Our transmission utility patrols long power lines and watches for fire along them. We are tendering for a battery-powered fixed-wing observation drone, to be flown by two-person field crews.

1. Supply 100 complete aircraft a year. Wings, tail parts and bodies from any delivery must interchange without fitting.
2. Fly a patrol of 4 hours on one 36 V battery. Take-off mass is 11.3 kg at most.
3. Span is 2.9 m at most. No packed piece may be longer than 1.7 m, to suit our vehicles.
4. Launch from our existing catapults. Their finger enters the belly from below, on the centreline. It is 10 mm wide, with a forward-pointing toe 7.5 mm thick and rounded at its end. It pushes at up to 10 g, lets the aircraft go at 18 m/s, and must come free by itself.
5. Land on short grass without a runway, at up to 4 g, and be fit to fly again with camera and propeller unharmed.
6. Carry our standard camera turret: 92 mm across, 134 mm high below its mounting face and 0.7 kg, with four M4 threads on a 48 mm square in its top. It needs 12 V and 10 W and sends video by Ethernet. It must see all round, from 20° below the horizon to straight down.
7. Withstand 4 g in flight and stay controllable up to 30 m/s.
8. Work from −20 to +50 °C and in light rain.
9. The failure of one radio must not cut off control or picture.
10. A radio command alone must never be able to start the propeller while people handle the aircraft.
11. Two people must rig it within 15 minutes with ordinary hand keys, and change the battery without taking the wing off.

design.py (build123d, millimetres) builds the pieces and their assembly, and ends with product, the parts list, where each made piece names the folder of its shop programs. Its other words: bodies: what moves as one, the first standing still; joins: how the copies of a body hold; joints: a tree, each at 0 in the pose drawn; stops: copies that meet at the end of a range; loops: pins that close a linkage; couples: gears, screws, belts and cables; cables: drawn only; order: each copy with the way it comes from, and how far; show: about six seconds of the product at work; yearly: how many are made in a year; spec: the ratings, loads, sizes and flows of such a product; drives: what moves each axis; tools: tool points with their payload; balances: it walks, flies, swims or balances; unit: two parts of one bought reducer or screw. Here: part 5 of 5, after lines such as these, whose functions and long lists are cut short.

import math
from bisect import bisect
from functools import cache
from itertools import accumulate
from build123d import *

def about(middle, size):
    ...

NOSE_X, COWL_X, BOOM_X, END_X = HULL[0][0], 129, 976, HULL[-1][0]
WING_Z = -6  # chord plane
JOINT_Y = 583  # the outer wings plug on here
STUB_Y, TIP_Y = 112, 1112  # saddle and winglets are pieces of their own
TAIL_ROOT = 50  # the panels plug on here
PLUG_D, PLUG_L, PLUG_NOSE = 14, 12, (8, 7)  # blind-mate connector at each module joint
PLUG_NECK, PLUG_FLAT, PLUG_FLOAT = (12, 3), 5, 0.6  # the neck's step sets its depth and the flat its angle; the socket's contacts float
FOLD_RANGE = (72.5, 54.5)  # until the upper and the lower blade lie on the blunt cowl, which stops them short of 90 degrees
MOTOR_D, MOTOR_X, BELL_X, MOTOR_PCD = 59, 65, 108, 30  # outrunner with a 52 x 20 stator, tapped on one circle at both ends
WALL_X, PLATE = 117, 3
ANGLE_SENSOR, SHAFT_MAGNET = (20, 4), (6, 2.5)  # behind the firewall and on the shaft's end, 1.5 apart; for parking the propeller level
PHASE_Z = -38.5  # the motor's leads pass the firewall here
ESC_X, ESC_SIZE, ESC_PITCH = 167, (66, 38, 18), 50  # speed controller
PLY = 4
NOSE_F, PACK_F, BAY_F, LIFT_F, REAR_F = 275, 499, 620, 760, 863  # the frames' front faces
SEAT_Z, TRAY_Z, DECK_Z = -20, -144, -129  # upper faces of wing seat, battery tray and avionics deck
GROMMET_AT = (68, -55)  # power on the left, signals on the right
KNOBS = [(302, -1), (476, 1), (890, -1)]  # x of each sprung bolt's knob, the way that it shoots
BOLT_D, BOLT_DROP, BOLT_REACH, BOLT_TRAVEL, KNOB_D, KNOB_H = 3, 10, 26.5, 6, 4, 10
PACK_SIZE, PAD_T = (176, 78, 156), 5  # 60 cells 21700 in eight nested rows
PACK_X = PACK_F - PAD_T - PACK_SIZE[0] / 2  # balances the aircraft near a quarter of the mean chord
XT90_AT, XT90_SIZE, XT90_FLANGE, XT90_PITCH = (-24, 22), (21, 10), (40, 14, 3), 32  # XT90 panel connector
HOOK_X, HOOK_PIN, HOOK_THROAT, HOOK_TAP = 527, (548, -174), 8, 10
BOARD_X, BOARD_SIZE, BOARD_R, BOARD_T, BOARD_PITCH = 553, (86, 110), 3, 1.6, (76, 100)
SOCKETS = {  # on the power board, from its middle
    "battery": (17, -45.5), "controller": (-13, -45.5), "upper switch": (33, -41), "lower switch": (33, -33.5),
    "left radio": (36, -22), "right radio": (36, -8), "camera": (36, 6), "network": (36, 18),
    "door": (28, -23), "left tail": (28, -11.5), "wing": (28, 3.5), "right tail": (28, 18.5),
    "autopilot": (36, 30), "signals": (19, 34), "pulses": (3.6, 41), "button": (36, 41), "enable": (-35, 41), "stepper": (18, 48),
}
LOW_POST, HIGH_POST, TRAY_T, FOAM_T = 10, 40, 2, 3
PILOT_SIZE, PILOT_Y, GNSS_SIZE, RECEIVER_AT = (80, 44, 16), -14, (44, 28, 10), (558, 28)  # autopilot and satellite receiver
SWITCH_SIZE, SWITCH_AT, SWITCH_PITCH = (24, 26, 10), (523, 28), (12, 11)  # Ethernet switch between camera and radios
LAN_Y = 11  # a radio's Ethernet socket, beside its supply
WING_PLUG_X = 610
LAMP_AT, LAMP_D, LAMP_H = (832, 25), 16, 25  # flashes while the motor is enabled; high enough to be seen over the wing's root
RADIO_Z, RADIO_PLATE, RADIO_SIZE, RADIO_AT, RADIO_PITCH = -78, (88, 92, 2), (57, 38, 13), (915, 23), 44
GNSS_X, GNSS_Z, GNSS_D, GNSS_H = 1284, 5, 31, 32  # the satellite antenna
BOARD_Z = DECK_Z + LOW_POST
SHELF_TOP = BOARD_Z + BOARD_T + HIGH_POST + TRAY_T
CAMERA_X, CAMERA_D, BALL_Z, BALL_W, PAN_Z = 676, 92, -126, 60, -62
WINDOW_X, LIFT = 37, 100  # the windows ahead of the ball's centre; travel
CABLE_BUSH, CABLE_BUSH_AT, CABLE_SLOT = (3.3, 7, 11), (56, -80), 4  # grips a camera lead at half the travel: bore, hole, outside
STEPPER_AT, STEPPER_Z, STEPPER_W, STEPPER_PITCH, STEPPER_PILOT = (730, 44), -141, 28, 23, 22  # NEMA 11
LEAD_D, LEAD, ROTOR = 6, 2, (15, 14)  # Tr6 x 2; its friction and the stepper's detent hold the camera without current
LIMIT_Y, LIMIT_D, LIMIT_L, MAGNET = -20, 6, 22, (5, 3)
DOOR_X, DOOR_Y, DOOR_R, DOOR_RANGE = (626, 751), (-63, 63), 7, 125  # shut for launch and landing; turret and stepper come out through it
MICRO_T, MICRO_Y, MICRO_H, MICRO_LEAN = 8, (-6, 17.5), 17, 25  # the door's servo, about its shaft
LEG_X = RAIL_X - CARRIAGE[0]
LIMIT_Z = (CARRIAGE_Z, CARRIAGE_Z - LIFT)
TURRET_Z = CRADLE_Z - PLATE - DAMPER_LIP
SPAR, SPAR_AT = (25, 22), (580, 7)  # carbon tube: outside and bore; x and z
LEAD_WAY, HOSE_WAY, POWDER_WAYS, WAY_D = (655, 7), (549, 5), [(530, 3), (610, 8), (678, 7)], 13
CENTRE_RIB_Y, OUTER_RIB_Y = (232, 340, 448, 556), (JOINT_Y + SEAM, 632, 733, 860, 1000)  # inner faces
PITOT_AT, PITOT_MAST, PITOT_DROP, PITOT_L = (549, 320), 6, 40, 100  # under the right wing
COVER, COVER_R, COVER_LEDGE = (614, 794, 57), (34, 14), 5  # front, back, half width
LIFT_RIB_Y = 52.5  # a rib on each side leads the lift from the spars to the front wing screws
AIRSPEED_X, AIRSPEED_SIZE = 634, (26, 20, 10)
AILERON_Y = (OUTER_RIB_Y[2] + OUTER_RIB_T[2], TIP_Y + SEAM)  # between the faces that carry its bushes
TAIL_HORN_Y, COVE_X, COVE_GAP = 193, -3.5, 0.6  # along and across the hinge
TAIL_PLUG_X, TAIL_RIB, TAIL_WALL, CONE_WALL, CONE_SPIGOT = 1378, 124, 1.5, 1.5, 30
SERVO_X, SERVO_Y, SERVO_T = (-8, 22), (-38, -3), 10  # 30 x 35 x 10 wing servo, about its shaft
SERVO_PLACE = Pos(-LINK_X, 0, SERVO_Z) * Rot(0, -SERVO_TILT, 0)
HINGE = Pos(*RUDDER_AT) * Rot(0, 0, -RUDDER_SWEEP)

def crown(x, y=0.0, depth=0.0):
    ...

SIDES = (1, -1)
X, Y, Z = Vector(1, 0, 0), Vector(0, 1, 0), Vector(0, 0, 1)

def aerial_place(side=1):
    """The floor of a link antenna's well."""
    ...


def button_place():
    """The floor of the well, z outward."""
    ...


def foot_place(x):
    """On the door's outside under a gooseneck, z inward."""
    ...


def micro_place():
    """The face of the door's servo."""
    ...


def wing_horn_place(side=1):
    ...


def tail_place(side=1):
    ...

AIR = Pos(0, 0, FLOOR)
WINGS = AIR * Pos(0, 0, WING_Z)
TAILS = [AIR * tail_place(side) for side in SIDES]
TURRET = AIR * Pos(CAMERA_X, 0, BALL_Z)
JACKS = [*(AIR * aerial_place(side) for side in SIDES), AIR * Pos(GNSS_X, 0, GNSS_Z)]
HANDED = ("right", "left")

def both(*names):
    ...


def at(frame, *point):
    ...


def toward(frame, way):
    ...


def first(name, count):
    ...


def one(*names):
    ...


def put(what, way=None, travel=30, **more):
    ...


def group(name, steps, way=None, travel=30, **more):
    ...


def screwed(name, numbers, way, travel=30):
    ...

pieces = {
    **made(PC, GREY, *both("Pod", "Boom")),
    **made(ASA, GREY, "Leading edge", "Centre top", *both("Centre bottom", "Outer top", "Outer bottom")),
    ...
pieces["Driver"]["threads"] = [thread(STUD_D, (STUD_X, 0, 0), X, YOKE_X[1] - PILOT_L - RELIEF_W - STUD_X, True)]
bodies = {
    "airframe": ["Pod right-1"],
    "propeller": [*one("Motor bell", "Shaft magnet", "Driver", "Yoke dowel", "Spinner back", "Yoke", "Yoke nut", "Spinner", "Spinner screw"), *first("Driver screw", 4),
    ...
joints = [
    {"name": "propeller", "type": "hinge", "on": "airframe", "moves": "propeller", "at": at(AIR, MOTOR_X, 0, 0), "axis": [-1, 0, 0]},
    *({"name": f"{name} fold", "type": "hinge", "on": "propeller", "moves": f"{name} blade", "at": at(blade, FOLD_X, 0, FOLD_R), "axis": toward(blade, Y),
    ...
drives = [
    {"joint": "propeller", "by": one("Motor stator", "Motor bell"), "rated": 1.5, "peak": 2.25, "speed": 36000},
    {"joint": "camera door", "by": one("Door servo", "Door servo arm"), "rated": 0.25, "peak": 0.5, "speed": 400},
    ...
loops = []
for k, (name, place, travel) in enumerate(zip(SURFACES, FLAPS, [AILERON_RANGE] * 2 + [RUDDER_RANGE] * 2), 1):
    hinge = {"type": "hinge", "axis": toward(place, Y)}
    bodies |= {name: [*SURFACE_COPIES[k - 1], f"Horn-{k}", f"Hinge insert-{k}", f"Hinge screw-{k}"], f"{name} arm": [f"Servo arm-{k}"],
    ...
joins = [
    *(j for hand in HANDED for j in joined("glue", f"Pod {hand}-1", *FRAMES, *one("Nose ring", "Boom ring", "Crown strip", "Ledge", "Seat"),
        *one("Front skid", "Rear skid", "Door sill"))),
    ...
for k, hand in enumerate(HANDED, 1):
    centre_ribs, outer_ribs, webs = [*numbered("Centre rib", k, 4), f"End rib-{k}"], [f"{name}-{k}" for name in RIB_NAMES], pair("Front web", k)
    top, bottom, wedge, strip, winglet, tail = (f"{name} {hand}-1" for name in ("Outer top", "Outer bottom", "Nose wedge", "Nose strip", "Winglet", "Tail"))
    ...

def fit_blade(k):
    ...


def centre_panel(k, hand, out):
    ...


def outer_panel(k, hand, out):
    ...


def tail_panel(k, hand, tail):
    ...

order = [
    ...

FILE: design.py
    put(first("Nut screw", 2), Z),
    put(one("Turret base", "Turret fork", "Turret ball", "Turret glass"), -Z, 170),
    put(first("Turret screw", 4), Z, 60),
    put("Door-1", -Z),
    put(first("Door screw", 4), toward(foot_place(0), -Z), 15),
    *group("motor", [
        put("Firewall-1"),
        put("Firewall grommet-1", -X, 12),
        put(one("Motor stator", "Motor windings", "Motor bell"), -X),
        put(first("Motor screw", 4), X),
        put("Shaft magnet-1", X, 10),
        put("Angle sensor-1", X),
        put("Speed controller-1", Z),
        put(first("Controller screw", 2), -Z),
        put("Driver-1", -X),
        put(first("Driver screw", 4), -X),
        put("Yoke dowel-1", -X, 10),
    ], -X, 110),
    put(first("Firewall screw", 4), -X),
    *group("cowl", [put("Cowl-1"), put(one(*both("Duct")), X, 80)], -X, 120),
    put(first("Cowl screw", 2), -X, 70),
    put("Spinner back-1", -X, 40),
    *group("propeller", [put("Yoke-1"), *fit_blade(1), *fit_blade(2)], -X, 40),
    put("Yoke nut-1", -X),
    put("Spinner-1", -X, 60),
    put("Spinner screw-1", -X),
    put(one("Battery", "Battery loop"), Z, 210),
    put("Battery plug-1", path=[[-12, 0, 0], [0, 0, 60]]),
    *group("centre wing", [
        put("Saddle-1"),
        put("Plug-1", -Z),
        put(one("Cover insert", "Airspeed sensor"), Z, 50),
        put(one("Main spar", "Rear spar"), Y, 2 * JOINT_Y),
        *(step for k, (hand, side) in enumerate(zip(HANDED, SIDES), 1) for step in centre_panel(k, hand, Y * side)),
    ], Z, 90),
    *screwed("Wing", range(1, 5), Z, 60),
    put("Cover-1", turn={"at": at(AIR, COVER[0], 0, crown(COVER[0])), "axis": [0, 1, 0], "angle": -10}, path=[[10, 0, -1], [0, 0, 40]]),
    put("Ring screw-1", Z),
    *(step for k, (hand, side) in enumerate(zip(HANDED, SIDES), 1) for step in outer_panel(k, hand, Y * side)),
    *(step for k, (hand, tail) in enumerate(zip(HANDED, TAILS), 1) for step in tail_panel(k, hand, tail)),
    *(put(antenna, toward(jack, Z)) for antenna, jack in zip([*first("Link antenna", 2), "Satellite antenna-1"], JACKS)),
    # each latch is set in its keeper hole and the hatch is bonded down onto it, so that the two line up
    *(put([f"Latch-{k}", f"Latch bolt-{k}"], path=[[-10 * way, 0, 0], [0, 0, 40]]) for k, (_, way) in enumerate(KNOBS, 1)),
    put("Front hatch-1", Z),
    put("Rear hatch-1", turn={"at": at(AIR, BOOM_X, 0, crown(BOOM_X)), "axis": [0, 1, 0], "angle": 14}, path=[[-10, 0, 1], [0, 0, 40]]),
]

cables = []


def cable(d, finish, *points, frame=AIR):
    """Through points of the airframe; a point of another body has that body's name in front."""
    owners = [p[0] if isinstance(p[0], str) else "airframe" for p in points]
    spots = [Vector(at(frame, *p[-3:])) for p in points]
    legs = [(b - a) / (b - a).length ** 2 for a, b in zip(spots, spots[1:])]
    ways = [(a + b).normalized() for a, b in zip([legs[0], *legs], [*legs, legs[-1]])]
    cables.append({"d": d, "finish": f"{finish} rubber", "through": [[owner, list(spot), list(way)] for owner, spot, way in zip(owners, spots, ways)]})


def via(frames, side, dy=0.0, dz=0.0):
    """Through the grommets of some frames, in the order given."""
    way = 1 if frames[-1] >= frames[0] else -1
    return [(x + PLY / 2 + step * way, side * GROMMET_AT[0] + dy, GROMMET_AT[1] + dz) for x in frames for step in (-6, 6)]


def placed(frame, *points):
    return [at(frame, *point) for point in points]


def socket(name, dx=0.0, dy=0.0, dz=0.0):
    """Over a plug on the power board."""
    x, y = SOCKETS[name]
    return BOARD_X + x + dx, y + dy, BOARD_Z + BOARD_T + 8 + dz


def port(end, dy=0.0, dz=0.0, dx=0.0):
    """Over the autopilot's front (-1) or rear (1) sockets."""
    return BOARD_X + 30 * end + dx, PILOT_Y + dy, SHELF_TOP + FOAM_T + PILOT_SIZE[2] - 4 + dz


def lan(x, y, dx=0.0, dy=0.0, dz=0.0):
    """Over one of the four sockets of the network switch."""
    return SWITCH_AT[0] + x * SWITCH_PITCH[0] / 2 + dx, SWITCH_AT[1] + y * SWITCH_PITCH[1] / 2 + dy, SHELF_TOP + FOAM_T + SWITCH_SIZE[2] - 4 + dz


SIGNALS, POWER = 1, -1
FORWARD, AFT = (PACK_F, NOSE_F), (BAY_F, LIFT_F, REAR_F)
PACK_TOP, (ESC_FRONT, ESC_BACK) = TRAY_Z + PACK_SIZE[2], about(ESC_X, ESC_SIZE[0])
SERVO_LEAD = [("black", -1.3), ("red", 0), ("white", 1.3)]

# Supply: the battery gives 36 V (42 full) and 45 A at most, through its XT90 plug to the power board and its shunts.
#   36 V, 45 A   to the speed controller by XT60 plugs and two 10 AWG leads; three 12 AWG phases to the motor, whose angle sensor the controller feeds and reads
#   12 V, 3 A    camera turret, both radios, each behind its own electronic fuse of 0.8 A, network switch, and the A4988 that drives the lift's stepper at 0.7 A
#   7.4 V, 5 A   left: aileron and ruddervator servo, 2.2 A each at stall, and the camera door's servo, 0.6 A
#   7.4 V, 5 A   right: aileron and ruddervator servo; each servo has its own encoder, and its own resettable fuse on the board
#   5 V, 3 A     autopilot, satellite receiver, compass, airspeed sensor, the lift's two end switches, the arming button and its lamp
# Each rail has a converter of its own behind a fuse. The controller limits the motor to 45 A; the pack's own fuse protects the 36 V leads.
# A latch on the power board alone feeds the speed controller's enable input, by a lead of its own: off, the motor is dead whatever the autopilot does,
#   and the servos stay powered. Every press of the arming button clears it; only a press held for 3 s sets it, 15 s after release.
#   The autopilot reads the line through 10 kilohms and can clear the latch, but no line of its own can set it. The lamp shows the latch's state.
# Video goes by Ethernet from the turret's encoder through the network switch to both radios; their serial lines carry commands and telemetry.

# battery, plug, power board, speed controller, motor
for colour, s in (("red", 1), ("black", -1)):
    y, z = XT90_AT[0] + 5 * s, XT90_AT[1]
    cable(5.4, colour, (PACK_X + 35, y + 5, PACK_TOP + 4), (PACK_X + 45, y + 4, PACK_TOP + 5), (PACK_F - 28, y, z - 1), (PACK_F - 20, y, z))
    cable(5.4, colour, (PACK_F + 16, y, z), (PACK_F + 20, y, z), (546 - 3 * s, -32 + 4 * s, 0), (549 - 3 * s, -41 + 2 * s, -30 - 2 * s),
          *(socket("battery", -3.6 * s, 0, dz) for dz in (45, 30, 8)))
    cable(5.4, colour, socket("controller", 3.6 * s, 0, 8), socket("controller", 3.6 * s, -3, 16), (538 + 4 * s, -65, -73), (522, -68, -57 + 3 * s),
          *via(FORWARD, POWER, 0, 3 * s), (225, -14 + 3 * s, -47), (ESC_BACK, -8 + 4 * s, -46))
for colour, y in (("red", -4.2), ("yellow", 0), ("black", 4.2)):
    cable(4.2, colour, (ESC_FRONT, y, PHASE_Z - 3.5), (WALL_X + 7, y, PHASE_Z - 2.5), (WALL_X + 1, y, PHASE_Z + 0.5), (BELL_X + 5, y, -32), (BELL_X + 4, y, -29))
x = WALL_X + PLATE + ANGLE_SENSOR[1]
cable(2, "grey", (x, 4, -4), (x + 4, 5, -7), (x + 4, 11, -34), (x + 6, 13, -43), (ESC_FRONT, 14, -45))

# speed controller: throttle from the autopilot, enable from the latch on the power board
cable(3, "white", port(-1, 13), port(-1, 14, 13), (BOARD_X - 29, 28, -38), (519, 60, -47), *via(FORWARD, SIGNALS, 0, 3), (225, 18, -44), (ESC_BACK, 9, -46))
cable(3, "red", socket("enable"), socket("enable", 3, 2, 14), (524, 60, -80), (519, 67, -61), *via(FORWARD, SIGNALS, 0, -3), (225, 23, -48),
      (ESC_BACK, 14, -46))

# autopilot: its three leads from the power board, satellite receiver, wing plug
for k, name, colour in ((-1, "pulses", "white"), (0, "autopilot", "black"), (1, "signals", "grey")):
    cable(3, colour, socket(name), socket(name, 2, 0, 11), *((BOARD_X + 33, 25 + 4 * k, SHELF_TOP + dz) for dz in (-5, 13)),
          port(1, 34 + 4 * k, 12 + 2 * k, 2 + k), port(1, 20 + 3 * k, 14 + 2 * k), port(1, 13 + 3 * k, 3), port(1, 13 + 3 * k))
x, y = RECEIVER_AT[0] - GNSS_SIZE[0] / 2 + 4, RECEIVER_AT[1]
cable(3, "grey", (x, y, SHELF_TOP + 9), (x - 1, y - 2, SHELF_TOP + 20), (BOARD_X - 22, 8, -38), port(-1, 2, 14), port(-1))
cable(4, "grey", port(1), port(1, 0, 1), port(1, 3, 12, 5), (WING_PLUG_X - 9, -4, -42),
      *placed(Pos(WING_PLUG_X, -2, SEAT_Z - PLY + PLUG_NECK[1] - PLUG_L), (-2, 0, -3), (0, 0, 0)))

# from the wing's plug: airspeed sensor and compass; the pitot and static hoses
cable(2, "white", (WING_PLUG_X + 2, 0, -8), (WING_PLUG_X + 1, 0, 13), (AIRSPEED_X - 17, 0, 16), (AIRSPEED_X - 9, 0, 10), (AIRSPEED_X - 9, 0, 4))
x, z = HOSE_WAY[0], HOSE_WAY[1] + WING_Z
cable(2, "white", (WING_PLUG_X - 2, 0, -8), (WING_PLUG_X - 2, 0, 4), (603, -12, 18), (SPAR_AT[0], -22, 23), (552, -50, 8),
      *((x, -y, z) for y in (STUB_Y, CENTRE_RIB_Y[0], CENTRE_RIB_Y[-2])),
      *((x, dy - JOINT_Y, z + dz) for dy, dz in ((45, 0), (32, 1), (26, 4.5), (21, 6.5), (18, 6), (15, 4))))
for s in SIDES:
    x, z = HOSE_WAY[0] + 1.6 * s, HOSE_WAY[1] + WING_Z
    cable(3, "clear", (x, PITOT_AT[1], WING_Z + 2), (x, PITOT_AT[1] - 12, WING_Z + 9), (x, CENTRE_RIB_Y[0] + 10, z), (x, STUB_Y, z),
          (552 + 2 * s, 50, 8), (SPAR_AT[0], 22 + 2 * s, 23), (605, 14 + 2 * s, 18), (AIRSPEED_X - 13, 6 + 2 * s, 4))

# servos: a sheathed lead from the power board to each module's plug, and three cores from there on
cable(4, "grey", socket("wing"), socket("wing", 3, 0, 14), (603, 4, -80), (WING_PLUG_X - 2, 3, -52),
      *placed(Pos(WING_PLUG_X, 2, SEAT_Z - PLY + PLUG_NECK[1] - PLUG_L), (0, 0, -4), (0, 0, 0)))
for colour, step in SERVO_LEAD:
    way = [(604, -56, -96), (BAY_F - 6, -69, -97), (BAY_F + 10, -72, -97), (700, -76, -96)]
    cable(1.2, colour, socket("door", 0, 2 * step), socket("door", 3, step - 5, 14), *((x, y, z + step) for x, y, z in way), (744, step - 74, -118),
          *placed(micro_place(), *((0, MICRO_Y[1] - 5 + step, MICRO_H + dz) for dz in (6, -4))))
for hand, s, tail in zip(HANDED, SIDES, TAILS):
    x, z = LEAD_WAY
    cable(3, "grey", (WING_PLUG_X, 2 * s, -8), (WING_PLUG_X, 3 * s, 0), (WING_PLUG_X + 4, 18 * s, 10), (646, 32 * s, 6),
          *((x, y * s, z + WING_Z) for y in (LIFT_RIB_Y - 3, LIFT_RIB_Y + 8, STUB_Y, CENTRE_RIB_Y[0], JOINT_Y - PLUG_L)))
    cable(3, "grey", socket(f"{hand} tail"), socket(f"{hand} tail", 4, 3 * s, 11), (603, 37 * s, -89), (605, 69 * s, -66), *via(AFT, s, 3.8 * s),
          (1000, 45 * s, -59), (1250, 8 * s, -30), (1350, 7 * s, -22), *(at(tail_place(s), TAIL_PLUG_X, TAIL_ROOT - PLUG_L - dy, 0) for dy in (10, 0)))
    for colour, dx in SERVO_LEAD:
        end = placed(wing_horn_place(s) * SERVO_PLACE, (dx, (SERVO_Y[0] - 6) * s, 2), (dx, SERVO_Y[0] * s, 0))
        cable(1.2, colour, *((x + dx, y * s, z) for y in (JOINT_Y + PLUG_L, OUTER_RIB_Y[1], AILERON_Y[0] + 1)), *end, frame=WINGS)
        way = [(0, TAIL_ROOT + PLUG_L), (1, TAIL_ROOT + PLUG_L + 8), (16, TAIL_RIB - 16), (16, TAIL_RIB + 6)]
        end = placed(HINGE * Pos(0, TAIL_HORN_Y, 0) * SERVO_PLACE, (dx, SERVO_Y[0] - 16, 2), (dx, SERVO_Y[0], 0))
        cable(1.2, colour, *((TAIL_PLUG_X + u + dx, v, 0) for u, v in way), *((u, v, w * s) for u, v, w in end), frame=tail)

# radios, and the coaxial cables of the three antennas
for hand, s in zip(HANDED, SIDES):
    (front, back), y = about(RADIO_AT[0], RADIO_SIZE[0]), s * RADIO_AT[1]
    cable(3.5, "grey", socket(f"{hand} radio"), socket(f"{hand} radio", 4, -4, 10), (602, -59 + 2 * s, -71), *via(AFT[:2], POWER, 0, 3.2 * s),
          (REAR_F - 8, y, -62), (front - 3, y, RADIO_Z + 6), (front + 3, y, RADIO_Z + 6))
    cable(2.5, "black", (back + 7, y, RADIO_Z + 5), (back + 15.5, y, RADIO_Z + 6), *placed(aerial_place(s), (-2, 0, -26), (0, 0, -8)))
cable(2.5, "black", (RECEIVER_AT[0] + GNSS_SIZE[0] / 2, RECEIVER_AT[1] + 8, SHELF_TOP + 8), (594, 48, -65), *via(AFT, SIGNALS, 1.1, 3.4), (1000, 48, -56),
      (1200, 14, -24), (GNSS_X - 13, 0, -19), (GNSS_X, 0, GNSS_Z - 12), (GNSS_X, 0, GNSS_Z - 8))

# network switch: its supply, and Ethernet to each radio
cable(3, "red", socket("network"), *((BOARD_X + 33, 16, SHELF_TOP + dz) for dz in (-8, 4)), (579, 17, -56), (544, 17, -52), lan(1, -1, 2, -1, 7), lan(1, -1))
for s, x in zip(SIDES, (1, -1)):
    front, y = RADIO_AT[0] - RADIO_SIZE[0] / 2, s * RADIO_AT[1] + LAN_Y
    cable(3.5, "blue", lan(x, 1), lan(x, 1, 2, 2, 12 - 2 * s), (560, 46, -46 - 2 * s), *via(AFT[:2], SIGNALS, -2.9, -2.1 * s),
          (REAR_F - 8, y, -58), (front - 3, y, RADIO_Z + 6), (front + 3, y, RADIO_Z + 6))

# camera: supply on the left and Ethernet on the right, each with a loop for the lift's travel; stepper, end switches, arming button and its lamp
for s, colour, lead in ((POWER, "black", [socket("camera"), socket("camera", 5, -5, 6), (586, -37, -81)]),
                        (SIGNALS, "blue", [lan(-1, -1), lan(-1, -1, 1, 1, 18), (560, 38, -45), (592, 57, -76)])):
    loop = [(BAY_F - 4, *CABLE_BUSH_AT), (BAY_F + 8, *CABLE_BUSH_AT), (CAMERA_X - 20, 58, -86), (CAMERA_X - 2, 59, -70)]
    cable(3.5, colour, *lead, *((x, s * y, z) for x, y, z in loop),
          *(("cradle", CAMERA_X, s * y, z) for y, z in ((54, -44), (36, -26), (12, -21), (2.5, TURRET_Z + 4))))
cable(3, "grey", socket("stepper"), socket("stepper", 6, 8, 10), (BAY_F - 8, 70, -108), (BAY_F + 10, 70, -108), (680, 64, -145),
      (STEPPER_AT[0] - STEPPER_W / 2, STEPPER_AT[1] + 4, STEPPER_Z - 20))
for name, z, s in zip(("upper switch", "lower switch"), LIMIT_Z, SIDES):
    way = [(LIFT_F + 8, -58), (LIFT_F - 8, -62), (680, -80), (BAY_F + 10, -74), (BAY_F - 6, -70)]
    cable(2, "white", (LEG_X + 2 + LIMIT_L, LIMIT_Y, z), (LIFT_F + 16, LIMIT_Y - 2, z), (LIFT_F + 20, -44, -104 + 10 * s),
          *((x, y, -104 + 2 * s) for x, y in way), socket(name, 12, -2, 6), socket(name, 0, 0, -3))
for s in SIDES:
    way = [(790, 46, -88), (LIFT_F + 8, 54, -88), (LIFT_F - 8, 60, -88), (680, 74, -96), (BAY_F + 10, 72, -100), (BAY_F - 6, 70, -100)]
    cable(1.6, "red", *placed(button_place(), (2.5 * s, 0, -23), (2.5 * s, 0, -27)), *((x, y, z + s) for x, y, z in way),
          socket("button", 12, 1.25 * s, 7), socket("button", 0, 1.25 * s))
x, y = LAMP_AT
z = crown(x, y)
cable(2, "red", (x, y, z), (x, y, z - 8), (820, 33, -56), (806, 40, -80), *((x, y, z + 5) for x, y, z in way),
      socket("button", 12, -5, 11), socket("button", 0, -5))

product = {
    "name": "Fixed-wing observation drone",
    "yearly": 100,
    "pieces": pieces,
    "bodies": bodies,
    "joins": joins,
    "joints": joints,
    "loops": loops,
    "couples": [{"follows": "lift screw", "drive": "camera lift", "ratio": 360 / LEAD, "between": one("Lead screw", "Lead nut"), "unit": True}],
    "stops": [
        *({"joint": "camera lift", "at": end, "between": one("Carriage", "Lift plate")} for end in (0, LIFT)),
        *({"joint": f"{name} fold", "at": end, "between": stop} for k, name in enumerate(("upper", "lower"), 1)
          for end, stop in ((0, [f"Blade root-{k}", "Yoke-1"]), (FOLD_RANGE[k - 1], [f"Blade-{k}", "Cowl-1"]))),
        *({"joint": f"bolt {k}", "at": end, "between": [f"Latch bolt-{k}", f"Latch-{k}"]} for k in (1, 2, 3) for end in (0, BOLT_TRAVEL)),
    ],
    "drives": drives,
    "tools": [{"on": "Turret ball-1", "at": at(TURRET, -WINDOW_X, 0, 0), "payload_kg": 0}],  # the camera itself is the payload
    "balances": True,
    "cables": cables,
    "order": order,
    "show": [
        {"move": {"propeller": 540, "right aileron": -20, "left aileron": 12, "right ruddervator": 15, "left ruddervator": -15, "camera door": DOOR_RANGE},
            "seconds": 1, "steady": True},
        {"move": {"propeller": 1440, "right aileron": 12, "left aileron": -20, "right ruddervator": -15, "left ruddervator": 15, "camera lift": LIFT},
            "seconds": 1.5, "steady": True},
        {"move": {"propeller": 2160, "right aileron": 0, "left aileron": 0, "right ruddervator": -20, "left ruddervator": -20, "camera pan": 90,
            "camera tilt": 60}, "seconds": 1.2, "steady": True},
        {"move": {"propeller": 2880, "right ruddervator": 10, "left ruddervator": 10, "camera pan": 0, "camera tilt": 0}, "seconds": 1.2, "steady": True},
        {"move": {"propeller": 3240, "right ruddervator": 0, "left ruddervator": 0, "camera lift": 0}, "seconds": 1, "steady": True},
        {"move": {"upper fold": FOLD_RANGE[0], "lower fold": FOLD_RANGE[1], "camera door": 0}, "seconds": 0.6},
    ],
    "spec": {
        "size": [1600, 2600, None], "grams": 11300, "volts": 36, "watts": 270, "run_hours": 4,
        "loads": [  # the catapult at 10 g, the propeller's standing thrust, and each wing at 4 g
            {"on": "Hook-1", "newtons": 1100, "way": [-1, 0, 0], "at": at(AIR, HOOK_PIN[0], 0, HOOK_PIN[1])},
            {"on": "Yoke-1", "newtons": 80, "way": [-1, 0, 0]},
            *({"on": "Main spar-1", "newtons": 220, "way": [0, 0, 1], "at": at(WINGS, SPAR_AT[0], side * 545, SPAR_AT[1])} for side in SIDES),
        ],
    },
}
